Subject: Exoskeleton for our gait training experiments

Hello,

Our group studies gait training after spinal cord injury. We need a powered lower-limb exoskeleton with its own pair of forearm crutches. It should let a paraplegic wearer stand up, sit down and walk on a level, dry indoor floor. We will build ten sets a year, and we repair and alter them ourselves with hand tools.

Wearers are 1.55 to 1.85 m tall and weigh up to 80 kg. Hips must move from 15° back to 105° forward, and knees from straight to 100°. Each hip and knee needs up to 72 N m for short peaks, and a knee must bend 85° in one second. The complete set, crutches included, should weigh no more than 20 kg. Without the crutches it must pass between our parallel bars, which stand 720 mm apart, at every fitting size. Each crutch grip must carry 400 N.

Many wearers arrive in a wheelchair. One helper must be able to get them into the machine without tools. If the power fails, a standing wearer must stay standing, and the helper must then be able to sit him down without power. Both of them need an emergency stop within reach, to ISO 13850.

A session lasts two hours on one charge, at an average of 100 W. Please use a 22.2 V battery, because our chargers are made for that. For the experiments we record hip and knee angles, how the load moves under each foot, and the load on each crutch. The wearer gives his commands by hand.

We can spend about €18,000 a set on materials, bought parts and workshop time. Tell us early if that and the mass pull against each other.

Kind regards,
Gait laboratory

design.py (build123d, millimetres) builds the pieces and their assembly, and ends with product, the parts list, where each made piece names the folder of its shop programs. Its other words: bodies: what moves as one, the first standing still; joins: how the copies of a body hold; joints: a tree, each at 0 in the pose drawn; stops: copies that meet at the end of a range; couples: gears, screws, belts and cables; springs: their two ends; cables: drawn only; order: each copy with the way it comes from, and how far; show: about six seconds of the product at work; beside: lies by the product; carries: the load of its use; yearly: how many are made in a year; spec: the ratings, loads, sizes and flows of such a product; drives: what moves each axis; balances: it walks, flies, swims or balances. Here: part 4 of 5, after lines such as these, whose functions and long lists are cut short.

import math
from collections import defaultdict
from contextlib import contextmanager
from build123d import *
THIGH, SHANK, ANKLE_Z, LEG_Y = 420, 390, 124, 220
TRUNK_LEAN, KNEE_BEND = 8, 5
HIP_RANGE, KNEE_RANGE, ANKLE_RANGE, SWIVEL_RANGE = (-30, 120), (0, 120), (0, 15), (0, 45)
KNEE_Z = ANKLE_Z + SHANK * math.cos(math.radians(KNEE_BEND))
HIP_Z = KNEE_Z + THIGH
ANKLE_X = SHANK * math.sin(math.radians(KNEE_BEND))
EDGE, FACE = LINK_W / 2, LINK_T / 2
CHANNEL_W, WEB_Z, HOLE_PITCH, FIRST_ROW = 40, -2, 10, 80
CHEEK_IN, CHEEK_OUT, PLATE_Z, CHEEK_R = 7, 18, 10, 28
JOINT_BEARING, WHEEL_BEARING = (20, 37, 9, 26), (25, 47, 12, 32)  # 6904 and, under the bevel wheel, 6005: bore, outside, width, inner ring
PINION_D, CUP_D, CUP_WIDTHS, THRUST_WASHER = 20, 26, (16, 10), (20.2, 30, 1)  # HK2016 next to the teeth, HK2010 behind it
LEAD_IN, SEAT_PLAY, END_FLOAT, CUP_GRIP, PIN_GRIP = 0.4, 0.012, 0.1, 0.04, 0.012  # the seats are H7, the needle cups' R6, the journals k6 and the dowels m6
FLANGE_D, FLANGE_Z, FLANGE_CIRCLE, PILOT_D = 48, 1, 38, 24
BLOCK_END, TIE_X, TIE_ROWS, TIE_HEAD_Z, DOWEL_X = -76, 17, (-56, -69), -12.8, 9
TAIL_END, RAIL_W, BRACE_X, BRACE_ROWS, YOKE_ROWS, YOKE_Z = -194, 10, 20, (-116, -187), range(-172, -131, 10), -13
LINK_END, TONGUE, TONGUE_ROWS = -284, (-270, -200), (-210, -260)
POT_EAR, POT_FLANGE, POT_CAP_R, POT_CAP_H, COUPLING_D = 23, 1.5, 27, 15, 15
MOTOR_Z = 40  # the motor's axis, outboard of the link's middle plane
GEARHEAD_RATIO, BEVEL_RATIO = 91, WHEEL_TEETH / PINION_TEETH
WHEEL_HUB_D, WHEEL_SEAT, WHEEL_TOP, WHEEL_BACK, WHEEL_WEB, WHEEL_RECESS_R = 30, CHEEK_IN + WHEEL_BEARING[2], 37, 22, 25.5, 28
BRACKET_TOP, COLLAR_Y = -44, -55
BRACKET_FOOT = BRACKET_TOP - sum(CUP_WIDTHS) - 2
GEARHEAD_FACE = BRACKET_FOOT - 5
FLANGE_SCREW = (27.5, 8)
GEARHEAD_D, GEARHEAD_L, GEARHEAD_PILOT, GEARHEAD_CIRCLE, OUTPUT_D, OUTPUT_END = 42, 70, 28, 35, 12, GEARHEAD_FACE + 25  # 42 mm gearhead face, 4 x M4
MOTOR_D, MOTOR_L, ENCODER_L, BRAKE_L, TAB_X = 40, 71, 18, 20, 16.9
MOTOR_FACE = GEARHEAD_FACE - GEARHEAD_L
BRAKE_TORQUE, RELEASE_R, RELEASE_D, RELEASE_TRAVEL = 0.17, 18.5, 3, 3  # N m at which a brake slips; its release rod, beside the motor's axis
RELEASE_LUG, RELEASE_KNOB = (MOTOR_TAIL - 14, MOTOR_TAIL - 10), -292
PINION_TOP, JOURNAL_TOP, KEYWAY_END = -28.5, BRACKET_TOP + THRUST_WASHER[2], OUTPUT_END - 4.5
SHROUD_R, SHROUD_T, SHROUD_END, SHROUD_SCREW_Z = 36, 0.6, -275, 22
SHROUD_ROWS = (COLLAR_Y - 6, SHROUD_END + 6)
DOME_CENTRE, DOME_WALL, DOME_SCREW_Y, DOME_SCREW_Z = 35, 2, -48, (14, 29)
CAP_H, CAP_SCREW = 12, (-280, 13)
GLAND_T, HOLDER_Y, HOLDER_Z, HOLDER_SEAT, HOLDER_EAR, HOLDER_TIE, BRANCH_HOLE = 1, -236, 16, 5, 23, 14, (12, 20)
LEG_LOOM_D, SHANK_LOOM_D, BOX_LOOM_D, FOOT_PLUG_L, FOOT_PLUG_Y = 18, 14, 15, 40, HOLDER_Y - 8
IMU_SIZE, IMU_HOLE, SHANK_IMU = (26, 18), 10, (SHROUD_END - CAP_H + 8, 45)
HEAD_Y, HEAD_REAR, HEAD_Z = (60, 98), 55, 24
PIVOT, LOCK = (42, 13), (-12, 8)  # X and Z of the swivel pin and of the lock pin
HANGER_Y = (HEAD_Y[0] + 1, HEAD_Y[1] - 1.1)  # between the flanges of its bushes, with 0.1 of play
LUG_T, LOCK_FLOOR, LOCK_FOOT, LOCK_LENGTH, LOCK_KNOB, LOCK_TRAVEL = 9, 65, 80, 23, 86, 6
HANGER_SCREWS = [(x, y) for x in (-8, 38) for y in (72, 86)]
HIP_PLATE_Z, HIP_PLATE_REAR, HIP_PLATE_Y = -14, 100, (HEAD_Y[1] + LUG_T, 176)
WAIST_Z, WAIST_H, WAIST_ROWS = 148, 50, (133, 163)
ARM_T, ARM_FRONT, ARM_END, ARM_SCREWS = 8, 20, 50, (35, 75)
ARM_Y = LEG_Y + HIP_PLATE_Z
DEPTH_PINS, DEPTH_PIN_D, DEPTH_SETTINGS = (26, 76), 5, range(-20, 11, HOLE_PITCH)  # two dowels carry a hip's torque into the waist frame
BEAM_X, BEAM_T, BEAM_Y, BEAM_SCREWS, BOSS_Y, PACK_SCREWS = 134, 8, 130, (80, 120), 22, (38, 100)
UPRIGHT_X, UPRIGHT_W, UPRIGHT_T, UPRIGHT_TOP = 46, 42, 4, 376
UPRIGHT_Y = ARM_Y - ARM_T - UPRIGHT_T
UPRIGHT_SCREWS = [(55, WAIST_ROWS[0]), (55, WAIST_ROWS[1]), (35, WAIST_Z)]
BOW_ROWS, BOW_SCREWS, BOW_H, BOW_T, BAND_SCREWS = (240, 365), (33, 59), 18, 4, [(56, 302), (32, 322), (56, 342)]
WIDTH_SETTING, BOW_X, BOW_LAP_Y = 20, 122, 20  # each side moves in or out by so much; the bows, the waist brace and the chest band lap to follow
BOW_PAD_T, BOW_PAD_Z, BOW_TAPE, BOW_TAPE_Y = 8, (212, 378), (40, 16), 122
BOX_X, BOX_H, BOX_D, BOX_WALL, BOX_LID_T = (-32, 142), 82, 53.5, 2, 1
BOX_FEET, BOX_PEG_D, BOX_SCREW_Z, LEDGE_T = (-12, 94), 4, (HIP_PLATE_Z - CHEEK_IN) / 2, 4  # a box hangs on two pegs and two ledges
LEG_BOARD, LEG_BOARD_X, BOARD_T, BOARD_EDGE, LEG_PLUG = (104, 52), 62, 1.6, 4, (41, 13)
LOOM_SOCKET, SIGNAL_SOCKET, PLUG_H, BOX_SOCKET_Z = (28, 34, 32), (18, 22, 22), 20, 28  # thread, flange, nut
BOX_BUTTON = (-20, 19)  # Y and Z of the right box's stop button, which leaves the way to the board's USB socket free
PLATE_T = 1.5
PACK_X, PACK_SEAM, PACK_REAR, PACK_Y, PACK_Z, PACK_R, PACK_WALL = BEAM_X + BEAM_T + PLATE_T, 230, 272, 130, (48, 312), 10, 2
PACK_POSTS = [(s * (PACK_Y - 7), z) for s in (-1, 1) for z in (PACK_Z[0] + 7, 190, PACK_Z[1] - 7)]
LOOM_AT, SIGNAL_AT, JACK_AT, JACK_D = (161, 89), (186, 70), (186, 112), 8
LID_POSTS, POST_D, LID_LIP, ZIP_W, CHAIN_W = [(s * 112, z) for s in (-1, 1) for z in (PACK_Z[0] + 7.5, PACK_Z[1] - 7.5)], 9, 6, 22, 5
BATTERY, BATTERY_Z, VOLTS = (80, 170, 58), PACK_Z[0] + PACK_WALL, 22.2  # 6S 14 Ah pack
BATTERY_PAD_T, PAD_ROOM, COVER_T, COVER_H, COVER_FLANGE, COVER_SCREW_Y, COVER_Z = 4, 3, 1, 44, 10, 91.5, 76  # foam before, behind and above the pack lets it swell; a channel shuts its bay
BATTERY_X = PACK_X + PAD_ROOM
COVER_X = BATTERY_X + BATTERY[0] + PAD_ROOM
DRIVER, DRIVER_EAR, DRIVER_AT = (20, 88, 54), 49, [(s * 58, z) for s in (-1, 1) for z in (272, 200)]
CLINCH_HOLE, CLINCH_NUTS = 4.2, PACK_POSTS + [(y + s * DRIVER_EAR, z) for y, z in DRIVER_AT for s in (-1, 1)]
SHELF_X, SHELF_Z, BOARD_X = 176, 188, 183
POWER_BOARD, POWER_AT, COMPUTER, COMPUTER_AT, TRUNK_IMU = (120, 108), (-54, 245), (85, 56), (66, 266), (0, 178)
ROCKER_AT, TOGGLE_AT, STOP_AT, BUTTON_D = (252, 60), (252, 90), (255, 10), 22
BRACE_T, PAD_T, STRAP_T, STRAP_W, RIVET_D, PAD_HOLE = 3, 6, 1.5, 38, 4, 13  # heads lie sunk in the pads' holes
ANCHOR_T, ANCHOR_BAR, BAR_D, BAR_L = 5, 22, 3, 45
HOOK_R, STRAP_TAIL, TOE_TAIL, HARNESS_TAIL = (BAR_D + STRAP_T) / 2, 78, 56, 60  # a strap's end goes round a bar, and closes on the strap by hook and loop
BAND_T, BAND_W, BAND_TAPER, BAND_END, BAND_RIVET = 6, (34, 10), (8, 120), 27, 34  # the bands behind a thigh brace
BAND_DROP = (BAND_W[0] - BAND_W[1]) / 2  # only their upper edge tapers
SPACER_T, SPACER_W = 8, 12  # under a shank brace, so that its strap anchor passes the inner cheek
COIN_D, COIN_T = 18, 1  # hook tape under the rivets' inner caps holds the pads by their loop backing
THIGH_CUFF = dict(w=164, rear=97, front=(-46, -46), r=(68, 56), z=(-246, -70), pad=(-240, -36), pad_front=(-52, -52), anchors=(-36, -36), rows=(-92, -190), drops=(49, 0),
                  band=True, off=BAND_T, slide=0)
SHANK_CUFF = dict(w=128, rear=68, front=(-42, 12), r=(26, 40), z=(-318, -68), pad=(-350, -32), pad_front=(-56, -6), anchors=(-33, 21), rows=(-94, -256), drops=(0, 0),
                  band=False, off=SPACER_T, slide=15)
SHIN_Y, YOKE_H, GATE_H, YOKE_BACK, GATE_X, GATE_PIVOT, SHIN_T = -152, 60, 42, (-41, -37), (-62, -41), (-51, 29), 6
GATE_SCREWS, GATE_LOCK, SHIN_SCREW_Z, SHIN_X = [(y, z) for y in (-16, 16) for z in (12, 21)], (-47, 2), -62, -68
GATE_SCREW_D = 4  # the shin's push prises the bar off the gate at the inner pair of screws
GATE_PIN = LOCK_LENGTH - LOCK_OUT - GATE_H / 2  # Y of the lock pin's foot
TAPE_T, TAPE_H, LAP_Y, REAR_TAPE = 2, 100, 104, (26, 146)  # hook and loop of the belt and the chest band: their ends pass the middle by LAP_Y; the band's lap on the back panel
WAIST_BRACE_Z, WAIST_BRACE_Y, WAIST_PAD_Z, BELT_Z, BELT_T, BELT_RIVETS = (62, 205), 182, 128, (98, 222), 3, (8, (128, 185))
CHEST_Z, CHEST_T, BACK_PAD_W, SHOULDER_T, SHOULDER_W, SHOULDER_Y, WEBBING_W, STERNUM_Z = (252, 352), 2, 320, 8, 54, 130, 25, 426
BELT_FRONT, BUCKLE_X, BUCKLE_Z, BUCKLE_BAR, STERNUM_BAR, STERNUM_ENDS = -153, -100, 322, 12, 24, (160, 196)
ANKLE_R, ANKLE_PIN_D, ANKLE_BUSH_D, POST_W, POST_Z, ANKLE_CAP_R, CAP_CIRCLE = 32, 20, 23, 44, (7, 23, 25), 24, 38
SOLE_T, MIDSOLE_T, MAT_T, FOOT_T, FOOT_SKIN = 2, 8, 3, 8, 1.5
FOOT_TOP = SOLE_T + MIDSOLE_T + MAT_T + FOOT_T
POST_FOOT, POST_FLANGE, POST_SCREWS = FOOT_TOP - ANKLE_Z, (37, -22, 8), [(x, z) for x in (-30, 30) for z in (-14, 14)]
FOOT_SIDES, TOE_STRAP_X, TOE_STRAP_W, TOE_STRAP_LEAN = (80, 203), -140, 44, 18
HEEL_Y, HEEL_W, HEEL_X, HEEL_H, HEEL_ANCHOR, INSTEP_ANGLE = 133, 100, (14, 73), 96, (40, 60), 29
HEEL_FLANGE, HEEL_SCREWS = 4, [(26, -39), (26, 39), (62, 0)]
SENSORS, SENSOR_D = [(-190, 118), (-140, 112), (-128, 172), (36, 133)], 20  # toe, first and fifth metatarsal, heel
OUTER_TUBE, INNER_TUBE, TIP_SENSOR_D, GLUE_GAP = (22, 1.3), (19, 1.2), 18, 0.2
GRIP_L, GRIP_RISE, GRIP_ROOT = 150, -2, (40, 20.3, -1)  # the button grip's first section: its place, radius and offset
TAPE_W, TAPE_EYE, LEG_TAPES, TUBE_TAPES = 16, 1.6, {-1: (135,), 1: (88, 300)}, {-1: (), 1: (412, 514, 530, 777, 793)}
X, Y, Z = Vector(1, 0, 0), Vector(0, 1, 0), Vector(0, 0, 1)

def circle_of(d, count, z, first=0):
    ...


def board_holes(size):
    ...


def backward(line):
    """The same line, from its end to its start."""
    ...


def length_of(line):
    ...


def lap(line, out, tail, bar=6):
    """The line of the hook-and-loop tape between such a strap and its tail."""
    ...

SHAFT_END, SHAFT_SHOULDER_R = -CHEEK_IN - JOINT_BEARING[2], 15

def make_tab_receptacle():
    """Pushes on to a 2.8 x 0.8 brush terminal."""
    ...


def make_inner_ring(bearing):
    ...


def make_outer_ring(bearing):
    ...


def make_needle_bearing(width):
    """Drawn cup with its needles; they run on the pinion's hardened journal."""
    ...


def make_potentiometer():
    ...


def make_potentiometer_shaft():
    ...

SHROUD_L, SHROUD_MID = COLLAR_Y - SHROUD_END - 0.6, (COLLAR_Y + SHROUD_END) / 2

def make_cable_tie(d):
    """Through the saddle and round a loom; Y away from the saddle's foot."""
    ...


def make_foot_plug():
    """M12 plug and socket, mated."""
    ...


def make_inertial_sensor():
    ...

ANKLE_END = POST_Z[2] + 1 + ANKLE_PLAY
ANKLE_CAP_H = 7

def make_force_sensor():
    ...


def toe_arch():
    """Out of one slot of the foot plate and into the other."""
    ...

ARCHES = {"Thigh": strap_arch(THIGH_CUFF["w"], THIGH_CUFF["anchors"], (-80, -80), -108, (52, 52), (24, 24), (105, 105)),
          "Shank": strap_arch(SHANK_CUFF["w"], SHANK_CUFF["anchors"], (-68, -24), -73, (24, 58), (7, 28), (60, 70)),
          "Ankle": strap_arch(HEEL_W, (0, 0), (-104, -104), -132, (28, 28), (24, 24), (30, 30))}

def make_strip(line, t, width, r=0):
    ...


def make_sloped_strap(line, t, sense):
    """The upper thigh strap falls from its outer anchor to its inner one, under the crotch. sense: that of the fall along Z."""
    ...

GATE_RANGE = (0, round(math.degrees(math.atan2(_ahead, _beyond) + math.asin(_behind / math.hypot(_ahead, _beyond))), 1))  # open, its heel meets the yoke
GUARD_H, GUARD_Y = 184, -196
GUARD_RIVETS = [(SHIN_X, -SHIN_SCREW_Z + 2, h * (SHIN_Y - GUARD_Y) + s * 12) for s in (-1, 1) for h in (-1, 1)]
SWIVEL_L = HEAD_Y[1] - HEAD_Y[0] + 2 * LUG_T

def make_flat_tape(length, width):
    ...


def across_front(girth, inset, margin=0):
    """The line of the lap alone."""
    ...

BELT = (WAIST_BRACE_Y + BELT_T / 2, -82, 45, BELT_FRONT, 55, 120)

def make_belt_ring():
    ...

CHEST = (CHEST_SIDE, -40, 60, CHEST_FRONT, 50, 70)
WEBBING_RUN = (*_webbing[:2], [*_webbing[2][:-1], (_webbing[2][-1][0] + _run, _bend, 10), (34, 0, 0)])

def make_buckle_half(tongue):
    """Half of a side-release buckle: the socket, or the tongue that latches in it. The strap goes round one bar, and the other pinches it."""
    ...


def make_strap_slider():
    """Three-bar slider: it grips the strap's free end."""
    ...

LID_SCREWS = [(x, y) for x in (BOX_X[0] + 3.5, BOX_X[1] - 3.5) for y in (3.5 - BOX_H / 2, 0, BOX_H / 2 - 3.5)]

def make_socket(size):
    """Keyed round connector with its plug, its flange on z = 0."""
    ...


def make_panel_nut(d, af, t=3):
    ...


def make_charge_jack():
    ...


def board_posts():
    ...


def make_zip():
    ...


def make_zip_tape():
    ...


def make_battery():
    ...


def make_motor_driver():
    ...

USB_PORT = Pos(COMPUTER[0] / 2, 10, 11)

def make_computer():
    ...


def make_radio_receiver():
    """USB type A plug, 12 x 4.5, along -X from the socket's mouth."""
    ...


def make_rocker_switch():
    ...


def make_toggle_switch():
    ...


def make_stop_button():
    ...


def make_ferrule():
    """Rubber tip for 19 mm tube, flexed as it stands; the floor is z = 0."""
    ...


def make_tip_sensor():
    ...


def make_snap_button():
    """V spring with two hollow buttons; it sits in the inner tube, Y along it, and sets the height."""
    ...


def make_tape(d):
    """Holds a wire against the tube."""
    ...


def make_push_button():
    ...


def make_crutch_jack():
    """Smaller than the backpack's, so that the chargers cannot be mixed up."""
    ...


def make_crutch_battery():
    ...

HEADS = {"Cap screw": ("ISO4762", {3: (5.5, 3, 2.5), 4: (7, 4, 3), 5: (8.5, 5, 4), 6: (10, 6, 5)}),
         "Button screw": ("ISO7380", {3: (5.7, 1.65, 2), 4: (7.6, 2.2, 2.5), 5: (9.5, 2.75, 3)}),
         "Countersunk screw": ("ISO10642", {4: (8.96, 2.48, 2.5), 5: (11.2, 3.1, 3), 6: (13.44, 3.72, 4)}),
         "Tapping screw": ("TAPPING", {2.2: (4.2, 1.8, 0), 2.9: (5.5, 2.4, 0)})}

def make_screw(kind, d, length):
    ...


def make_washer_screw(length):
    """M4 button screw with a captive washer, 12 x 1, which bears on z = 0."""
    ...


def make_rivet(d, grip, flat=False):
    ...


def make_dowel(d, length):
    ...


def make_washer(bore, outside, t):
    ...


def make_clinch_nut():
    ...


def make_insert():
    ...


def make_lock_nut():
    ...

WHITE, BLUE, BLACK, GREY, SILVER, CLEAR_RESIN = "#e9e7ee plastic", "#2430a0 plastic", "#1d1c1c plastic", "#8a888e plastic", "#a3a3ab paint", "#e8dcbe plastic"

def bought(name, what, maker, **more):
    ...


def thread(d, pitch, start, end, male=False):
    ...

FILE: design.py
bought("Tab receptacle", "insulated receptacle 2.8 x 0.8, 15 A", make_tab_receptacle, finish="#b3261e plastic", grams=0.4)
bought("Joint bearing inner", "ball bearing 6904-2RS 20 x 37 x 9", lambda: make_inner_ring(JOINT_BEARING), finish="steel", grams=12)
bought("Joint bearing outer", "ball bearing 6904-2RS 20 x 37 x 9", lambda: make_outer_ring(JOINT_BEARING), finish="steel", grams=24)
bought("Wheel bearing inner", "ball bearing 6005-2RS 25 x 47 x 12", lambda: make_inner_ring(WHEEL_BEARING), finish="steel", grams=26)
bought("Wheel bearing outer", "ball bearing 6005-2RS 25 x 47 x 12", lambda: make_outer_ring(WHEEL_BEARING), finish="steel", grams=54)
bought("Pinion bearing", "drawn cup needle bearing HK2010 20 x 26 x 10", lambda: make_needle_bearing(CUP_WIDTHS[1]), finish="steel", grams=12)
bought("Pinion head bearing", "drawn cup needle bearing HK2016 20 x 26 x 16", lambda: make_needle_bearing(CUP_WIDTHS[0]), finish="steel", grams=19)
bought("Thrust washer", "bronze thrust washer 20 x 30 x 1", lambda: make_washer(*THRUST_WASHER), finish="bronze", material="phosphor bronze", grams=3.4)
bought("Potentiometer", "flange potentiometer 10k 5 V, 22 mm", make_potentiometer, finish=BLUE, grams=16)
bought("Potentiometer shaft", "flange potentiometer 10k 5 V, 22 mm", make_potentiometer_shaft, finish="steel", grams=4)
bought("Inertial sensor", "nine-axis inertial sensor module 5 V", make_inertial_sensor, finish=BLUE, grams=3)
bought("Shank sensor", "nine-axis inertial sensor module 5 V with differential I2C (PCA9615)", make_inertial_sensor, finish=BLUE, grams=3)
bought("Force sensor", "force-sensing resistor 20 mm with load pad, 5 V", make_force_sensor, finish=BLACK, grams=1)
bought("Tip sensor", "force-sensing resistor 18 mm with load pad, 5 V", make_tip_sensor, finish=BLACK, grams=1)
bought("Battery", "lithium-polymer battery 6S 22.2 V 14 Ah with protection, balancer and thermistor", make_battery, finish=BLUE, grams=1680)
bought("Crutch battery", "lithium-polymer battery 2S 7.4 V 850 mAh with protection, balancer and thermistor", make_crutch_battery, finish="#d8552a plastic", grams=46)
bought("Motor driver", "DC servo drive 10-50 V, 8 A, 15 A peak", make_motor_driver, finish="#3a3d44 plastic", grams=120)
bought("Computer", "single-board computer 5 V 8 W with Bluetooth", make_computer, finish="green plastic", grams=48)
bought("Radio receiver", "USB radio receiver nRF24 2.4 GHz, 5 V", make_radio_receiver, finish=BLACK, grams=2)
for name, nut, size, what, grams in (("Loom socket", "Loom nut", LOOM_SOCKET, "32 ways of size 20, 7.5 A, screened", 34), ("Signal socket", "Signal nut", SIGNAL_SOCKET, "30 ways, 3 A, screened", 15)):
    bought(name, f"keyed round connector M{size[0]} with plug, {what}", lambda size=size: make_socket(size), finish=BLACK, grams=grams, threads=[thread(size[0], 1, (0, 0, 0), (0, 0, -10), True)])
    bought(nut, f"panel nut M{size[0]} x 1", lambda size=size: make_panel_nut(size[0], size[2]), finish=BLACK, grams=2, threads=[thread(size[0], 1, (0, 0, 0), (0, 0, 3))])
bought("Foot plug", "keyed M12 plug and socket, 5 ways", make_foot_plug, finish=BLACK, grams=10)
bought("Charge jack", "JACK 5.5x2.1", make_charge_jack)
bought("Jack nut", "ISO4035 M8x1", lambda: make_panel_nut(JACK_D, 13, 4))
bought("Panel nut", "panel nut M22 x 1", lambda: make_panel_nut(BUTTON_D, 25), finish=BLACK, grams=2, threads=[thread(BUTTON_D, 1, (0, 0, 0), (0, 0, 3))])
bought("Stop button", "latching emergency stop button 22 mm, 24 V 3 A", make_stop_button, finish="#c0281e plastic", grams=30, threads=[thread(BUTTON_D, 1, (0, 0, 0), (0, 0, -10), True)])
bought("Rocker switch", "SWITCH rocker", make_rocker_switch)
bought("Toggle switch", "miniature toggle switch 6 mm, 28 V 3 A", make_toggle_switch, finish="chrome", grams=5, threads=[thread(6, 0.75, (0, 0, 5), (0, 0, -2), True)])
bought("Switch nut", "panel nut M6 x 0.75", lambda: make_panel_nut(6, 8, 1.6), finish="chrome", grams=0.4, threads=[thread(6, 0.75, (0, 0, 0), (0, 0, 1.6))])
bought("Crutch jack", "panel DC jack 3.5 x 1.3, 12 V 1 A", make_crutch_jack, finish="chrome", grams=2, threads=[thread(6, 0.75, (0, 0, 0), (0, 0, -7), True)])
bought("Push button", "push button 7 mm, 5 V", make_push_button, finish="#d9c23a plastic", grams=2)
bought("Zip", "brass zip No. 3 on fabric tape, 22 wide, 1030 long", make_zip, finish="brass", grams=14)
bought("Zip tape", "brass zip No. 3 on fabric tape, 22 wide, 1030 long", make_zip_tape, finish=BLACK, material="fabric", grams=3)
bought("Sternum buckle", "dual-adjust side-release clip for 25 mm webbing", lambda: make_buckle_half(False), finish="#463833 plastic", grams=5)
bought("Buckle tongue", "dual-adjust side-release clip for 25 mm webbing", lambda: make_buckle_half(True), finish="#463833 plastic", grams=3)
bought("Strap slider", "three-bar slider clip for 25 mm webbing", make_strap_slider, finish="#463833 plastic", grams=2)
LAPS = {"Thigh lap": (lap(ARCHES["Thigh"], 1, STRAP_TAIL), STRAP_W), "Ankle lap": (lap(ARCHES["Ankle"], 1, STRAP_TAIL), STRAP_W),
        "Shank lap inner": (lap(ARCHES["Shank"], 1, STRAP_TAIL), STRAP_W), "Shank lap outer": (lap(backward(ARCHES["Shank"]), -1, STRAP_TAIL), STRAP_W),
        "Toe lap outer": (lap(toe_arch(), 1, TOE_TAIL, 10), 30), "Toe lap inner": (lap(backward(toe_arch()), -1, TOE_TAIL, 10), 30),
        "Webbing lap": (lap(WEBBING_RUN, -1, HARNESS_TAIL, BUCKLE_BAR), WEBBING_W)}


def hook_and_loop(name, length, width, maker, kind="hook-and-loop tape"):
    bought(name, f"{kind} {width} wide, a pair {length:.0f} long", maker, finish=BLACK, material="fabric", grams=round(length * width / 1600, 1))


for name, (line, width) in LAPS.items():  # the hook side is sewn to a strap's tail, the loop side to the strap
    hook_and_loop(name, length_of(line), width, lambda line=line, width=width: make_strip(line, BAR_D, width))
for name, sense in (("Sloped lap left", -1), ("Sloped lap right", 1)):
    hook_and_loop(name, length_of(LAPS["Thigh lap"][0]), STRAP_W, lambda sense=sense: make_sloped_strap(LAPS["Thigh lap"][0], BAR_D, sense))
for name, line in (("Belt lap", across_front(BELT, (BELT_T + TAPE_T) / 2, 4)), ("Chest lap", across_front(CHEST, (CHEST_T + TAPE_T) / 2, 2))):  # one side is sewn to each half
    hook_and_loop(name, length_of(line), TAPE_H, lambda line=line: make_strip(line, TAPE_T, TAPE_H))
hook_and_loop("Panel lap", REAR_TAPE[1] - REAR_TAPE[0], TAPE_H, lambda: make_flat_tape(REAR_TAPE[1] - REAR_TAPE[0], TAPE_H))
hook_and_loop("Bow tape", *BOW_TAPE, lambda: make_flat_tape(*BOW_TAPE), "self-adhesive hook-and-loop tape")
bought("Belt ring", "acetal D-ring for 25 mm webbing", make_belt_ring, finish=BLACK, material="acetal (POM)", grams=1.5)
for d in (SHANK_LOOM_D, LEG_LOOM_D):
    bought(f"Cable tie {d}", "cable tie 3.6 x 140", lambda d=d: make_cable_tie(d), finish=BLACK, material="PA6", grams=0.4)
bought("Ferrule", "rubber crutch tip for 19 mm tube", make_ferrule, finish="black rubber", material="rubber", grams=75)

bought("Snap button", "double snap button spring clip for 19 mm tube", make_snap_button, finish="chrome", material="spring steel", grams=3, flexible=True)
bought("Leg tape", "cloth tape 16 wide, on 19 mm tube", lambda: make_tape(INNER_TUBE[0]), finish=BLACK, material="fabric", grams=1)
bought("Tube tape", "cloth tape 16 wide, on 22 mm tube", lambda: make_tape(OUTER_TUBE[0]), finish=BLACK, material="fabric", grams=1)
bought("Grip tape", "cloth tape 16 wide, on the button grip", lambda: make_washer(2 * GRIP_ROOT[1] + 0.08, 2 * GRIP_ROOT[1] + 1.2, TAPE_W), finish=BLACK, material="fabric", grams=1)
bought("Hook coin", "hook tape coin 18 mm, punched", lambda: make_washer(RIVET_D + 0.1, COIN_D, COIN_T), finish=WHITE, material="fabric", grams=0.1)
bought("Washer M5", "ISO7089 M5", lambda: make_washer(5.3, 10, 1))
bought("Washer M6", "ISO7089 M6", lambda: make_washer(6.4, 12, 1.6))
bought("Insert M3", "INSERT M3x6", make_insert)
bought("Clinch nut M3", "CLINCH M3", make_clinch_nut)
bought("Lock nut M5", "ISO7040 M5", make_lock_nut)
bought("Dowel 5x24", "ISO2338 5x24", lambda: make_dowel(5 + PIN_GRIP, 24))
bought("Dowel 5x16", "ISO2338 5x16", lambda: make_dowel(DEPTH_PIN_D + PIN_GRIP, 16))
bought("Anchor bar", "hardened dowel pin ISO 8734 3 x 45", lambda: make_dowel(BAR_D, BAR_L), finish="steel", material="hardened steel 100Cr6", grams=2.5)


# ================================================================ Where each copy sits, on which body, and when it goes in
# Screws in metal are set with medium threadlocker, but for those with a lock nut and those that fit the robot to its wearer.
PLACES, BODIES, JOINS, JOINTS, STOPS, COUPLES, DRIVES, CABLES, ORDER = defaultdict(list), defaultdict(list, waist=[]), [], [], [], [], [], [], [[]]


def point(frame, p):
    return [round(v, 4) for v in (frame * Pos(*p)).position]


def direction(frame, way):
    return [round(v, 6) for v in (frame * Pos(*way)).position - frame.position]


def facing(p, way, x_dir=None):
    return Plane(Vector(*p), x_dir=x_dir, z_dir=way).location


def put(name, body, place):
    PLACES[name].append(place)
    BODIES[body].append(copy := f"{name}-{len(PLACES[name])}")
    return copy


def step(copies, frame, way=None, travel=0):
    """way: where the copies come from; a list for several moves; a word for what is threaded or wound in place."""
    if isinstance(way, str):
        how = {"in_place": way}
    elif isinstance(way, list):
        how = {"path": [direction(frame, move) for move in way]}
    else:
        how = {"from": direction(frame, way), "travel": travel} if way else {}
    ORDER[-1].append({"put": copies, **how})


def fit(name, body, frame, way=None, travel=40, at=Location(), **joins):
    """Places one copy and puts it in; press=..., glue=... name what it is joined to."""
    copy = put(name, body, frame * at)
    step([copy], frame, way, travel)
    JOINS.extend([copy, other, how] for how, others in joins.items() for other in ([others] if isinstance(others, str) else others))
    return copy


def fit_all(name, body, frame, points, way, travel=20, then=None, x_dir=None):
    copies = [put(name, body, frame * facing(p, way, x_dir)) for p in points]
    step(copies, frame, [way * (travel + 14), then] if then else way, travel)
    return copies


def screws(kind, d, length, body, frame, points, way, then=None):
    """way: where the heads look; then: the move that brings them between the legs."""
    size = f"{'' if kind == 'Tapping screw' else 'M'}{d}x{length}"
    bought(f"{kind} {size}", f"{HEADS[kind][0]} {size}", lambda: make_screw(kind, d, length), finish="blackened steel" if kind == "Cap screw" and d > 3 else "stainless steel")
    return fit_all(f"{kind} {size}", body, frame, points, way, length + 1, then)


def washer_screws(length, body, frame, points, way, then=None):
    name = f"Washer screw M4x{length}"
    bought(name, f"button screw M4 x {length} with captive washer 12 x 1", lambda: make_washer_screw(length), finish="stainless steel", material="stainless steel 304", grams=round(1.4 + 0.08 * length, 1),
           threads=[thread(4, 0.7, (0, 0, 0), (0, 0, 1 - length), True)])
    return fit_all(name, body, frame, points, way, length, then)


def rivets(d, grip, body, frame, points, way):
    if d == RIVET_D:  # in plastic sheet and webbing: wide flat caps
        bought(f"Rivet {d}x{grip}", f"double-cap rivet {d} x {grip}", lambda: make_rivet(d, grip, True), finish="chrome", grams=1, set=True)
    else:
        bought(f"Rivet {d}x{grip}", f"RIVET {d}x{grip}", lambda: make_rivet(d, grip))
    return fit_all(f"Rivet {d}x{grip}", body, frame, points, way, grip + 4)


@contextmanager
def aside(name, frame, way, travel=0):
    """A group that is built on the bench and then put in."""
    ORDER.append([])
    yield
    steps = ORDER.pop()
    ORDER[-1].append({"group": name, "steps": steps})
    step([f"@{name}"], frame, way, travel)


def cable(d, finish, *through):
    """through: (body, frame, point) or, at an end, (body, frame, point, heading)."""
    spots = [Vector(*point(frame, p)) for _, frame, p, *_ in through]
    ways = [direction(t[1], t[3]) if len(t) > 3 else list((spots[min(k + 1, len(spots) - 1)] - spots[max(k - 1, 0)]).normalized()) for k, t in enumerate(through)]
    CABLES.append({"d": d, "finish": finish, "through": [[t[0], list(p), way] for t, p, way in zip(through, spots, ways)]})


def along(body, frame, *points):
    """Cable points on one body: (x, y, z) or ((x, y, z), heading)."""
    return [(body, frame, *p) if len(p) == 2 else (body, frame, p) for p in points]


def on_side(base, side):
    """A leg's frame: Y up, Z outward; X runs to the rear on the left (-1) and to the front on the right (1)."""
    return base * Plane((0, side * LEG_Y, 0), x_dir=(-side, 0, 0), z_dir=(0, side, 0)).location


TRUNK = Pos(0, 0, HIP_Z) * Rot(0, -TRUNK_LEAN, 0)
AT_HIP, AT_KNEE, AT_ANKLE = Pos(0, 0, HIP_Z), Pos(0, 0, KNEE_Z) * Rot(0, -KNEE_BEND, 0), Pos(ANKLE_X, 0, ANKLE_Z)
SIDES = {-1: "left", 1: "right"}
REAR_FACE = lambda x: facing((x, 0, 0), X, Y)  # for plates across the back


def build_waist():
    beam = TRUNK * REAR_FACE(BEAM_X) * Pos(0, WAIST_Z, 0)
    fit("Back beam", "waist", beam)
    for side, word in SIDES.items():
        rear, hip = -side, on_side(TRUNK, side)
        with aside(f"{word} waist connector", TRUNK, -X, 30):
            connector = fit("Waist connector", "waist", TRUNK, at=Pos(0, 0, WAIST_Z) * Rot(90 + 90 * side, 0, 0))
            JOINS.extend([pin, connector, "press"] for pin in fit_all("Dowel 5x16", "waist", TRUNK, [(x, side * (ARM_Y - ARM_T), WAIST_Z) for x in DEPTH_PINS], side * Y))
        screws("Countersunk screw", 5, 14, "waist", beam, [(side * y, z - WAIST_Z, BEAM_T) for y in BEAM_SCREWS for z in WAIST_ROWS], Z)
        fit("Trunk upright", "waist", TRUNK, -side * Y, 20, Plane.XZ.offset(-side * (UPRIGHT_Y + UPRIGHT_T / 2) - UPRIGHT_T / 2).location)
        screws("Button screw", 5, 12, "waist", TRUNK, [(x, side * UPRIGHT_Y, z) for x, z in UPRIGHT_SCREWS], -side * Y)
        plate = fit(f"Hip plate {word}", "waist", hip, Z, 30)
        spots = [(rear * x, y) for x in ARM_SCREWS for y in WAIST_ROWS]
        fit_all("Washer M5", "waist", hip, [(*p, -CHEEK_IN) for p in spots], Z, 5)
        screws("Button screw", 5, 14, "waist", hip, [(*p, 1 - CHEEK_IN) for p in spots], Z)
        if side < 0:
            build_swivel(hip, plate)
        else:
            fit("Hip hanger right", "waist", hip, Z, 30)
            screws("Cap screw", 5, 16, "waist", hip, [(-x, y, 2) for x, y in HANGER_SCREWS], Z)
    for z in BOW_ROWS:
        fit("Back bow", "waist", TRUNK, X, 120, Pos(0, 0, z))
        fit("Bow tongue", "waist", TRUNK, X, 120, Pos(0, 0, z))
        for side in SIDES:
            screws("Button screw", 4, 8, "waist", TRUNK, [(x, side * (UPRIGHT_Y - BOW_T), z) for x in BOW_SCREWS], -side * Y)
        screws("Button screw", 3, 8, "waist", TRUNK, [(BOW_X - BOW_T, s * BOW_LAP_Y, z) for s in (-1, 1)], -X)


def build_lock(name, body, seat):
    """A sprung lock pin, which stands on seat and points along its Z."""
    floor = (0, 0, LOCK_FLOOR - LOCK_FOOT)
    spring = fit("Lock spring", body, seat, Z, 48, Pos(*floor))
    SPRINGS.append({"copy": spring, "from": [body, point(seat, floor)], "to": [name, point(seat, (0, 0, 0))]})
    JOINTS.append(dict(name=name, type="slide", on=body, moves=name, at=point(seat, (0, 0, LOCK_KNOB - LOCK_FOOT)), axis=direction(seat, -Z), range=[0, LOCK_TRAVEL]))
    return fit("Lock pin", name, seat, Z, 30)


def build_knob(name, housing, seat, length, head):
    knob, = screws("Cap screw", 4, length, name, seat, [(head, 0, LOCK_KNOB - LOCK_FOOT)], X)
    STOPS.extend(dict(joint=name, at=at, between=[knob, housing]) for at in (0, LOCK_TRAVEL))


def build_swivel(hip, plate):
    body = "left hanger"
    with aside("left hanger", hip, Z, 60):
        hanger = fit("Hip hanger left", body, hip)
        fit("Swivel bush", body, hip, Y, 15, facing((PIVOT[0], HANGER_Y[1], PIVOT[1]), -Y), press=hanger)
        fit("Swivel bush", body, hip, -Y, 15, facing((PIVOT[0], HANGER_Y[0], PIVOT[1]), Y), press=hanger)
    fit("Swivel pin", "waist", hip, Y, SWIVEL_L + 2, facing((PIVOT[0], HEAD_Y[0] - LUG_T, PIVOT[1]), -Y))
    fit_all("Washer M6", "waist", hip, [(PIVOT[0], HEAD_Y[0] - LUG_T, PIVOT[1])], -Y, 3)
    screws("Cap screw", 6, 12, "waist", hip, [(PIVOT[0], HEAD_Y[0] - LUG_T - 1.6, PIVOT[1])], -Y)
    seat = hip * facing((LOCK[0], LOCK_FOOT, LOCK[1]), Y, Z)
    pin = build_lock("swivel lock", body, seat)
    build_knob("swivel lock", hanger, seat, 16, 13.5)
    JOINTS.append(dict(name="left swivel", type="hinge", on="waist", moves=body, at=point(hip, (PIVOT[0], 79, PIVOT[1])), axis=direction(hip, Y), range=list(SWIVEL_RANGE),
                       after={"swivel lock": LOCK_TRAVEL, "left hip": 22, "left knee": 22}, holds_by=[pin, plate]))
    STOPS.extend(dict(joint="left swivel", at=at, between=[hanger, plate]) for at in SWIVEL_RANGE)


def bearing(name, outer_body, inner_body, frame, at, way, shaft):
    """The inner ring is pressed on the shaft; the outer ring slides in its seat."""
    rings = [put(f"{name} outer", outer_body, frame * at), put(f"{name} inner", inner_body, frame * at)]
    step(rings, frame, way, 32 if way == Z else 12)
    JOINS.append([rings[1], shaft, "press"])


def build_joint(name, upper, lower, above, here, disc, side, flexion, pose, travel, brake):
    """A driven joint with its fork and drive. above, here: the frames of the two links; flexion: its sense about +y."""
    pinion_body, rotor_body, release, ahead = f"{name} pinion", f"{name} rotor", f"{name} release", X * 300 * side
    shaft = fit("Joint shaft", upper, above, Z, 30)
    screws("Countersunk screw", 5, 12, upper, above, circle_of(FLANGE_CIRCLE, 6, -FACE), -Z, ahead)
    bearing("Wheel bearing", lower, upper, here, Pos(0, 0, CHEEK_IN), Z, shaft)
    bearing("Joint bearing", lower, upper, here, Pos(0, 0, SHAFT_END), -Z, shaft)
    with aside(f"{name} outer link", here, Z, 45):
        link = fit("Outer link", lower, here)
        JOINS.extend([pin, link, "press"] for pin in [fit("Dowel 5x24", lower, here, -Z, 26, Pos(s * DOWEL_X, TIE_ROWS[0], 0)) for s in (-1, 1)])
    fit("Inner cheek", lower, here, -Z, 30)
    screws("Cap screw", 5, 30, lower, here, [(s * TIE_X, TIE_ROWS[1], TIE_HEAD_Z) for s in (-1, 1)], -Z, ahead)
    wheel = fit("Bevel wheel", upper, above, Z, 25, Pos(0, 0, MOTOR_Z), glue=shaft)
    fit("End washer", upper, above, Z, 10, Pos(0, 0, WHEEL_TOP))
    screws("Countersunk screw", 6, 14, upper, above, [(0, 0, WHEEL_TOP + 4)], Z)
    motor = here * Pos(0, 0, MOTOR_Z) * Rot(-90, 0, 0)
    ratio = BEVEL_RATIO * flexion * side
    geared = motor * Rot(0, 0, ratio * pose)
    with aside(f"{name} drive", here, Z, 45):
        unit = [put("Gearhead", lower, motor), put("Gearhead shaft", pinion_body, geared), put("Motor stator", lower, motor), put("Motor rotor", rotor_body, motor),
                put("Encoder", lower, motor * Pos(0, 0, -BRAKE_L * brake))]
        braking = [put("Brake release", release, motor * Pos(0, RELEASE_R, 0)), put("Brake", lower, motor), put("Brake disc", rotor_body, motor)] if brake else []
        step(unit + braking, motor)
        for s in (-1, 1):
            fit("Tab receptacle", lower, motor, -Z, 45, Pos(s * TAB_X, 0, 0), press=unit[2])
        fit("Motor flange", lower, motor, Z, 30)
        screws("Countersunk screw", 4, 12, lower, motor, circle_of(GEARHEAD_CIRCLE, 4, BRACKET_FOOT, 45), Z)
        bracket = fit("Drive bracket", lower, motor, Z, 25)
        screws("Cap screw", 5, 12, lower, motor, [(s * FLANGE_SCREW[0], FLANGE_SCREW[1], GEARHEAD_FACE) for s in (-1, 1)], -Z)
        fit("Pinion bearing", lower, motor, Z, 28, Pos(0, 0, BRACKET_TOP - sum(CUP_WIDTHS)), press=bracket)
        fit("Pinion head bearing", lower, motor, Z, 18, Pos(0, 0, BRACKET_TOP - CUP_WIDTHS[0]), press=bracket)
        fit("Thrust washer", lower, motor, Z, 10, Pos(0, 0, BRACKET_TOP))
        pinion = fit("Bevel pinion", pinion_body, geared, Z, 32)
        screws("Button screw", 4, 30, pinion_body, geared, [(0, 0, PINION_TOP)], Z)
    screws("Cap screw", 5, 40, lower, here, [(s * TIE_X, TIE_ROWS[0], TIE_HEAD_Z) for s in (-1, 1)], -Z, ahead)
    inward = facing((0, 0, -CHEEK_OUT), -Z, X)
    fit("Pot coupling", upper, above, -Z, 15, Pos(0, 0, SHAFT_END), glue=shaft)
    step([put("Potentiometer", lower, here * inward), put("Potentiometer shaft", upper, above * inward)], here, -Z, 15)
    fit("Pot cap", lower, here, -Z, 18, inward)
    screws("Cap screw", 3, 16, lower, here, [(s * POT_EAR, 0, -CHEEK_OUT - 10) for s in (-1, 1)], -Z, ahead)
    JOINTS.append(dict(name=name, type="hinge", on=upper, moves=lower, at=point(here, (0, 0, 0)), axis=[0, flexion, 0], range=[a - pose for a in travel]))
    STOPS.extend(dict(joint=name, at=a - pose, between=[link, disc]) for a in travel)
    for body in (pinion_body, rotor_body):
        JOINTS.append(dict(name=body, type="hinge", on=lower, moves=body, at=point(motor, (0, 0, BRACKET_TOP if body == pinion_body else MOTOR_FACE)), axis=direction(motor, Z)))
    if brake:
        JOINTS.append(dict(name=release, type="slide", on=lower, moves=release, at=point(motor, (0, RELEASE_R, sum(RELEASE_LUG) / 2)), axis=direction(motor, -Z), range=[0, RELEASE_TRAVEL], holds_by=braking[:2]))
        STOPS.extend(dict(joint=release, at=at, between=braking[:2]) for at in (0, RELEASE_TRAVEL))
    COUPLES.append(dict(follows=pinion_body, drive=name, ratio=ratio, between=[pinion, wheel]))
    COUPLES.append(dict(follows=rotor_body, drive=pinion_body, ratio=GEARHEAD_RATIO, between=[unit[3], unit[1]], unit=True))
    # 0.177 N m and 6940 rpm at the motor on 24 V, 72% in the gearhead and 97% in the bevels; the gearhead's 22.5 N m sets the peak
    DRIVES.append(dict(joint=name, by=[unit[2], unit[3]], rated=round(0.177 * GEARHEAD_RATIO * 0.72 * BEVEL_RATIO * 0.97), peak=int(22.5 * BEVEL_RATIO * 0.97),
                       speed=int(6940 * VOLTS / 24 * 6 / GEARHEAD_RATIO / BEVEL_RATIO), brake=brake))


def build_slide(name, body, here, length):
    link = fit(name, body, here, -Y, 150, Pos(0, -length, 0))
    screws("Button screw", 5, 16, body, here, [(s * HOLE_PITCH, y, -FACE) for s in (-1, 1) for y in TONGUE_ROWS], -Z)
    return link


def build_covers(limb, body, here, side):
    rear = -side
    with aside(f"{body} end cap", here, Z, 25):
        fit("End cap", body, here)
        if limb == "Shank":
            sensor = facing((0, *SHANK_IMU), Y, X)
            fit("Shank sensor", body, here, Y, 25, sensor)
            screws("Tapping screw", 2.2, 6.5, body, here * sensor, [(s * IMU_HOLE, 0, BOARD_T) for s in (-1, 1)], Z)
    for s in (-1, 1):
        screws("Button screw", 3, 12, body, here, [(s * (SHROUD_R - 4), *CAP_SCREW)], s * X)
    fit("Shroud", body, here, Z, 80, Pos(0, SHROUD_MID, 0) * Plane((0, 0, 0), x_dir=rear * X, z_dir=-rear * Y).location)
    outside = rear * (SHROUD_R + GLAND_T)
    with aside(f"{body} gland plate", here, rear * X, 20):
        fit("Gland plate", body, here, at=facing((rear * (SHROUD_R + GLAND_T / 2) + GLAND_T / 2, 0, 0), -X, Z))
        holder = fit("Loom holder", body, here, rear * X, 10, facing((outside, HOLDER_Y, HOLDER_Z), rear * X, Z))
        rivets(3, 3, body, here, [(outside + rear * 2, HOLDER_Y + s * HOLDER_EAR, HOLDER_Z) for s in (-1, 1)], rear * X)
    screws("Button screw", 3, 8, body, here, [(outside, SHROUD_ROWS[0], SHROUD_SCREW_Z)], rear * X)
    screws("Tapping screw", 2.9, 9.5, body, here, [(outside, SHROUD_ROWS[1], SHROUD_SCREW_Z)], rear * X)
    tied = [holder]
    if limb == "Shank":
        tied.append(fit("Foot plug", body, here, rear * X, 15, facing((outside + rear * (HOLDER_SEAT + SHANK_LOOM_D / 2), FOOT_PLUG_Y, HOLDER_Z), -Y)))
    for s, d, held in ((1, LEG_LOOM_D if limb == "Thigh" else SHANK_LOOM_D, holder), (-1, SHANK_LOOM_D, tied)):
        fit(f"Cable tie {d}", body, here, "tied", at=facing((outside, HOLDER_Y + s * HOLDER_TIE, HOLDER_Z), -rear * Y, -Z), tie=held)
    fit("Dome", body, here, Z, 75)
    for s in (-1, 1):
        screws("Button screw", 3, 8, body, here, [(s * SHROUD_R, DOME_SCREW_Y, z) for z in DOME_SCREW_Z], s * X)


def build_anchors(body, frame, spots, coins=None):
    """spots: (point on the wall's outside, the way that wall looks, the way to the strap); coins: takes the hook coins of a padded wall. Gives the bars."""
    bars = []
    for at, out, to_strap in spots:
        place = frame * facing(at, out, -to_strap)
        with aside(f"anchor {len(PLACES['Strap anchor']) + 1}", frame, out, 10):
            anchor = fit("Strap anchor", body, place)
            bars.append(fit("Anchor bar", body, place, Y, BAR_L + 2, facing((-ANCHOR_BAR, -BAR_L / 2, ANCHOR_T - BAR_D / 2), Y), glue=anchor))
        if coins is not None:
            coins += fit_all("Hook coin", body, frame, [Vector(*at) - out * BRACE_T], -out, 3)
        rivets(RIVET_D, ANCHOR_T + BRACE_T + (0 if coins is None else COIN_T), body, frame, [Vector(*at) + out * ANCHOR_T], out)
    return bars


def build_strap(name, body, place, laps, **held):
    """Each end goes round a bar and closes on the strap by hook and loop, which sets its length."""
    strap = fit(name, body, place, "threaded", **held)
    for tape, at in laps:
        fit(tape, body, place, "threaded", at=at, sew=strap)
    return strap


def both_ends(tape, w, drop=0):
    return [(tape, Location()), (tape, Pos(0, w, drop) * Rot(180, 0, 0))]


def build_cuff(limb, cuff, body, base, side):
    frame = base * Pos(0, side * (LEG_Y - CHEEK_OUT - cuff["off"]), 0)
    inward, coins, flip, word = -side, [], Rot(90 + 90 * side, 0, 0), SIDES[side]
    if not cuff["band"]:
        fit_all("Brace spacer", body, frame, [(0, side * SPACER_T, z) for z in BRACE_ROWS], inward * Y, x_dir=X)
    with aside(f"{body} brace", frame, [inward * Y * 18, X * 190]):
        fit(f"{limb} brace {word}", body, frame)
        for z in BRACE_ROWS if cuff["band"] else ():
            fit("Thigh band" if side < 0 else "Thigh band right", body, frame, X, 130, Pos(0, 0, z) * flip)
            rivets(RIVET_D, BAND_T + BRACE_T, body, frame, [(BAND_RIVET, inward * (cuff["w"] + BAND_T), z - BAND_DROP)], inward * Y)
        anchors = [build_anchors(body, frame, [((cuff["anchors"][0], 0, z), -inward * Y, -X), ((cuff["anchors"][1], inward * cuff["w"], z - drop), inward * Y, -X)], coins)
                   for z, drop in zip(cuff["rows"], cuff["drops"])]
        fit(f"{limb} pad {word}", body, frame, -X, 160, glue=coins)  # hook and loop
    washer_screws(20, body, frame, [(s * BRACE_X, inward * BRACE_T, z) for s in (-1, 1) for z in BRACE_ROWS], inward * Y, -X * 300)
    laps = both_ends("Thigh lap", cuff["w"]) if limb == "Thigh" else [("Shank lap inner", Location()), ("Shank lap outer", Location())]
    for z, drop, pair in zip(cuff["rows"], cuff["drops"], anchors):
        name, tapes = (f"Upper thigh strap {word}", both_ends(f"Sloped lap {word}", cuff["w"], side * drop)) if drop else (f"{limb} strap", laps)
        build_strap(name, body, frame * Pos(0, 0, z) * flip, tapes, tie=pair)


def build_shin_bar(shank, side):
    """A gate: its knob draws the lock pin, and it swings forward to let the leg in; shut, it latches by itself."""
    body, lock = f"{SIDES[side]} gate", f"{SIDES[side]} gate lock"
    upright = AT_KNEE * Pos(0, side * LEG_Y, SHIN_Y) * Rot(90 + 90 * side, 0, 0)
    frame = upright * Rot(90, 0, 0)
    yoke = fit("Shin yoke", shank, frame, -X, 40)
    screws("Cap screw", 4, 25, shank, frame, [(YOKE_BACK[0], y - SHIN_Y, YOKE_Z) for y in YOKE_ROWS if y != SHIN_Y], -X)
    gate = fit("Shin gate", body, frame, -X, 30)
    top, hinge = -side * Y, Vector(GATE_PIVOT[0], 0, GATE_PIVOT[1])
    screws("Cap screw", 5, 70, shank, frame, [hinge + top * YOKE_H / 2], top)
    fit_all("Lock nut M5", shank, frame, [hinge - top * YOKE_H / 2], -top, 12)
    seat = frame * facing((GATE_LOCK[0], GATE_PIN, GATE_LOCK[1]), -Y, -X)
    pin = build_lock(lock, body, seat)
    with aside(f"{shank} shin bar", upright, -X, 60):
        fit("Shin bar", body, upright)
        middle = Pos(0, 0, side * (SHIN_Y - GUARD_Y))
        fit("Shin guard", body, upright, X, 20, middle)
        coins = fit_all("Hook coin", body, upright * middle, [(x + BRACE_T, y, z) for x, y, z in GUARD_RIVETS], X, 3)
        for near, wall in ((True, SHIN_T), (False, 0)):
            rivets(RIVET_D, wall + BRACE_T + COIN_T, body, upright * middle, [(x - wall, y, z) for x, y, z in GUARD_RIVETS if (z * side < 0) == near], -X)
        fit("Shin pad", body, upright, X, 20, middle, glue=coins)  # hook and loop
    screws("Button screw", GATE_SCREW_D, 12, body, frame, [(GATE_X[0] - SHIN_T, y, z) for y, z in GATE_SCREWS], -X)
    build_knob(lock, gate, seat, 25, GATE_LOCK[0] - GATE_X[0] + SHIN_T + 0.5)
    JOINTS.append(dict(name=body, type="hinge", on=shank, moves=body, at=point(frame, hinge), axis=direction(frame, Y), range=list(GATE_RANGE), after={lock: LOCK_TRAVEL}, holds_by=[pin, yoke]))
    STOPS.extend(dict(joint=body, at=at, between=[gate, yoke]) for at in GATE_RANGE)


def build_foot(side, link):
    word = SIDES[side]
    shank, body = f"{word} shank", f"{word} foot"
    ankle, above, floor = on_side(AT_ANKLE, side), on_side(AT_KNEE, side) * Pos(0, -SHANK, 0), Pos(ANKLE_X, 0, 0)
    layer = lambda z, t: Pos(0, 0, z + t / 2) * Rot(90 - 90 * side, 0, 0) * Pos(0, 0, -t / 2)
    fit("Ankle pin", shank, above, -Z, 40, press=link)
    with aside(body, ankle, Z, 22):
        post = fit("Foot bracket", body, ankle)
        fit("Ankle bush", body, ankle, -Z, 12, Pos(0, 0, POST_Z[0]), press=post)
        fit("Ankle bush", body, ankle, Z, 12, facing((0, 0, POST_Z[2]), -Z), press=post)
        plate = fit("Foot plate" if side > 0 else "Foot plate left", body, floor, -Z, 20, Pos(0, 0, FOOT_TOP - FOOT_T))
        screws("Button screw", 5, 16, body, ankle, [(x, POST_FOOT + POST_FLANGE[2], z) for x, z in POST_SCREWS], Y)
        heel = floor * Pos(0, side * HEEL_Y, FOOT_TOP)
        rise = Vector(-math.cos(math.radians(INSTEP_ANGLE)), 0, math.sin(math.radians(INSTEP_ANGLE)))
        with aside(f"{body} heel cup", heel, X, 70):
            fit("Heel cup", body, heel)
            anchors = build_anchors(body, heel, [((HEEL_ANCHOR[0], s * HEEL_W / 2, HEEL_ANCHOR[1]), s * Y, rise) for s in (-1, 1)])
        screws("Button screw", 4, 10, body, heel, [(x, y, HEEL_FLANGE) for x, y in HEEL_SCREWS], Z)
        build_strap("Ankle strap", body, heel * Pos(HEEL_ANCHOR[0], -HEEL_W / 2, HEEL_ANCHOR[1]) * Rot(0, INSTEP_ANGLE, 0), both_ends("Ankle lap", HEEL_W), tie=anchors)
        build_strap(f"Toe strap {word}", body, floor * facing((TOE_STRAP_X, 0, 0), side * X, side * Y), [(f"Toe lap {end}", Pos(0, 0, -6 * side)) for end in ("inner", "outer")], tie=plate)
        mat = fit("Sensor mat", body, floor, -Z, 10, layer(SOLE_T + MIDSOLE_T, MAT_T), glue=plate)
        for x, y in SENSORS:
            fit("Force sensor", body, floor, -Z, 8, Pos(x, side * y, SOLE_T + MIDSOLE_T), glue=plate)
        midsole = fit("Midsole", body, floor, -Z, 10, layer(SOLE_T, MIDSOLE_T), glue=mat)
        fit("Sole", body, floor, -Z, 10, layer(0, SOLE_T), glue=midsole)
    fit("End washer", shank, above, Z, 10, Pos(0, 0, ANKLE_END))
    screws("Countersunk screw", 6, 12, shank, above, [(0, 0, ANKLE_END + 4)], Z)
    fit("Ankle cap", body, ankle, Z, 12, Pos(0, 0, POST_Z[2]))
    screws("Cap screw", 3, 10, body, ankle, circle_of(CAP_CIRCLE, 6, POST_Z[2] + ANKLE_CAP_H - 3.2), Z)
    JOINTS.append(dict(name=f"{word} ankle", type="hinge", on=shank, moves=body, at=point(ankle, (0, 0, POST_Z[0] + 9)), axis=[0, 1, 0], range=[a - KNEE_BEND for a in ANKLE_RANGE], holds_by="load",  # the floor holds it; lifted, the foot drops on its stop
                       after={f"{word} hip": 30, f"{word} knee": 30}))
    STOPS.extend(dict(joint=f"{word} ankle", at=a - KNEE_BEND, between=[post, link]) for a in ANKLE_RANGE)
    return plate


def build_leg(side):
    word = SIDES[side]
    thigh, shank, hip, knee = f"{word} thigh", f"{word} shank", on_side(AT_HIP, side), on_side(AT_KNEE, side)
    build_joint(f"{word} hip", "left hanger" if side < 0 else "waist", thigh, on_side(TRUNK, side), hip, f"Hip hanger {word}-1", side, 1, TRUNK_LEAN, HIP_RANGE, True)
    link = build_slide(f"Thigh link {word}", thigh, hip, THIGH)
    build_joint(f"{word} knee", thigh, shank, hip * Pos(0, -THIGH, 0), knee, link, side, -1, KNEE_BEND, KNEE_RANGE, True)
    link = build_slide(f"Shank link {word}", shank, knee, SHANK)
    build_covers("Thigh", thigh, hip, side)
    build_covers("Shank", shank, knee, side)
    FEET.append(build_foot(side, link))
    build_cuff("Thigh", THIGH_CUFF, thigh, AT_HIP, side)
    build_cuff("Shank", SHANK_CUFF, shank, AT_KNEE, side)
    build_shin_bar(shank, side)


def fit_socket(name, nut, frame, at, out, opening):
    """opening: the side from which the nut comes in."""
    fit(name, "waist", frame, out, 35, facing(at, out))
    rise = [Z * 5] if frame is TRUNK and name == "Signal socket" else []  # over the lid's post
    fit(nut, "waist", frame, [-out * (28 if name == "Stop button" else 12), *rise, opening * 92], at=facing(Vector(*at) - out * PACK_WALL, -out, out.cross(opening)))


def box_frame(side):
    return TRUNK * Pos(0, side * LEG_Y, WAIST_Z) * facing((0, 0, 0), side * Y, X)

def build_electronics():
    plate = TRUNK * REAR_FACE(PACK_X - PLATE_T)
    with aside("back plate", plate, Z, 20):
        sheet = fit("Back plate", "waist", plate)
        JOINS.extend([nut, sheet, "press"] for nut in fit_all("Clinch nut M3", "waist", plate, [(y, z, 0) for y, z in CLINCH_NUTS], -Z, 3))
    screws("Button screw", 4, 8, "waist", plate, [(s * y, WAIST_Z, PLATE_T) for s in (-1, 1) for y in PACK_SCREWS], Z)
    for y, z in DRIVER_AT:
        fit("Motor driver", "waist", plate, Z, 20, Pos(y, z, PLATE_T))
        screws("Button screw", 3, 8, "waist", plate, [(y + s * DRIVER_EAR, z, PLATE_T + 3) for s in (-1, 1)], Z)
    with aside("backpack case", TRUNK, X, 70):
        case = fit("Backpack case", "waist", TRUNK)
        for at in [(PACK_SEAM, y, z) for y, z in LID_POSTS] + [(COVER_X, s * COVER_SCREW_Y, COVER_Z) for s in (-1, 1)]:
            fit("Insert M3", "waist", TRUNK, X, 8, facing(at, X), press=case)
    screws("Button screw", 3, 8, "waist", plate, [(y, z, PLATE_T + 3) for y, z in PACK_POSTS], Z)
    for side in SIDES:
        for kind, (x, z) in (("Loom", LOOM_AT), ("Signal", SIGNAL_AT)):
            fit_socket(f"{kind} socket", f"{kind} nut", TRUNK, (x, side * PACK_Y, z), side * Y, X)
    fit_socket("Charge jack", "Jack nut", TRUNK, (JACK_AT[0], PACK_Y, JACK_AT[1]), Y, X)
    fit("Battery pad", "waist", plate, Z, 92, Pos(0, BATTERY_Z + BATTERY[2] / 2, PLATE_T), glue=sheet)
    fit("Battery pad", "waist", TRUNK, X, 92, facing((BATTERY_X + BATTERY[0] / 2, 0, BATTERY_Z + BATTERY[2] + PAD_ROOM), -Z, Y), glue=case)
    fit("Battery", "waist", TRUNK, X, 92, Pos(BATTERY_X, 0, BATTERY_Z))
    with aside("battery cover", TRUNK, X, 20):
        cover = fit("Battery cover", "waist", TRUNK, at=Pos(COVER_X, 0, COVER_Z) * Rot(90, 0, 0))
        fit("Battery pad", "waist", TRUNK, -X, 10, facing((COVER_X, 0, COVER_Z), -X, Y), glue=cover)
    screws("Button screw", 3, 6, "waist", TRUNK, [(COVER_X + COVER_T, s * COVER_SCREW_Y, COVER_Z) for s in (-1, 1)], X)
    deck = TRUNK * REAR_FACE(BOARD_X)
    for name, at, posts, size in zip(("Power board", "Computer", "Inertial sensor"), (POWER_AT, COMPUTER_AT, TRUNK_IMU), board_posts(), ((2.9, 9.5), (2.2, 6.5), (2.2, 6.5))):
        fit(name, "waist", deck, Z, 30, Pos(*at))
        screws("Tapping screw", *size, "waist", deck, [(*p, BOARD_T) for p in posts], Z)
    fit("Radio receiver", "waist", deck, X, 9.5, Pos(*COMPUTER_AT) * USB_PORT, press="Computer-1")  # gripped by the socket's springs
    with aside("backpack lid", TRUNK, X, 30):
        lid = fit("Backpack lid", "waist", TRUNK)
        fit("Rocker switch", "waist", TRUNK, Z, 20, facing((*ROCKER_AT, PACK_Z[1]), Z, Y), snap=lid)
        fit("Toggle switch", "waist", TRUNK, -Z, 20, facing((*TOGGLE_AT, PACK_Z[1]), Z, Y))
        fit_all("Switch nut", "waist", TRUNK, [(*TOGGLE_AT, PACK_Z[1])], Z)
        fit_socket("Stop button", "Panel nut", TRUNK, (*STOP_AT, PACK_Z[1]), Z, -X)
    screws("Button screw", 3, 8, "waist", TRUNK, [(PACK_SEAM + 3, y, z) for y, z in LID_POSTS], X)
    zip_fastener = [put(name, "waist", TRUNK * Pos(PACK_SEAM + x, 0, 0)) for name, x in (("Zip tape", -ZIP_W / 2), ("Zip tape", CHAIN_W / 2), ("Zip", -CHAIN_W / 2))]
    step(zip_fastener, TRUNK, "wound")
    JOINS.extend([tape, half, "glue"] for tape, half in zip(zip_fastener, (case, lid)))
    for side in SIDES:
        box = box_frame(side)
        fit("Side box" if side < 0 else "Stop box", "waist", box, Z, 30)
        screws("Cap screw", 3, 10, "waist", box, [(x, -side * (HIP_PLATE_Y[1] - WAIST_Z + LEDGE_T), BOX_SCREW_Z) for x in BOX_FEET], -side * Y)
        fit_socket("Signal socket", "Signal nut", box, (BOX_X[1], 0, BOX_SOCKET_Z), X, Z)
        if side > 0:
            fit_socket("Stop button", "Panel nut", box, (BOX_X[0], *BOX_BUTTON), -X, Z)
        fit("Leg board", "waist", box, Z, 50, Pos(LEG_BOARD_X, 0, BOX_WALL + 8))
        screws("Tapping screw", 2.9, 9.5, "waist", box, [(LEG_BOARD_X + x, y, BOX_WALL + 8 + BOARD_T) for x, y in board_holes(LEG_BOARD)], Z)
        fit("Box lid", "waist", box, Z, 10, Pos(0, 0, BOX_D))
        screws("Tapping screw", 2.2, 6.5, "waist", box, [(x, y, BOX_D + BOX_LID_T) for x, y in LID_SCREWS], Z)
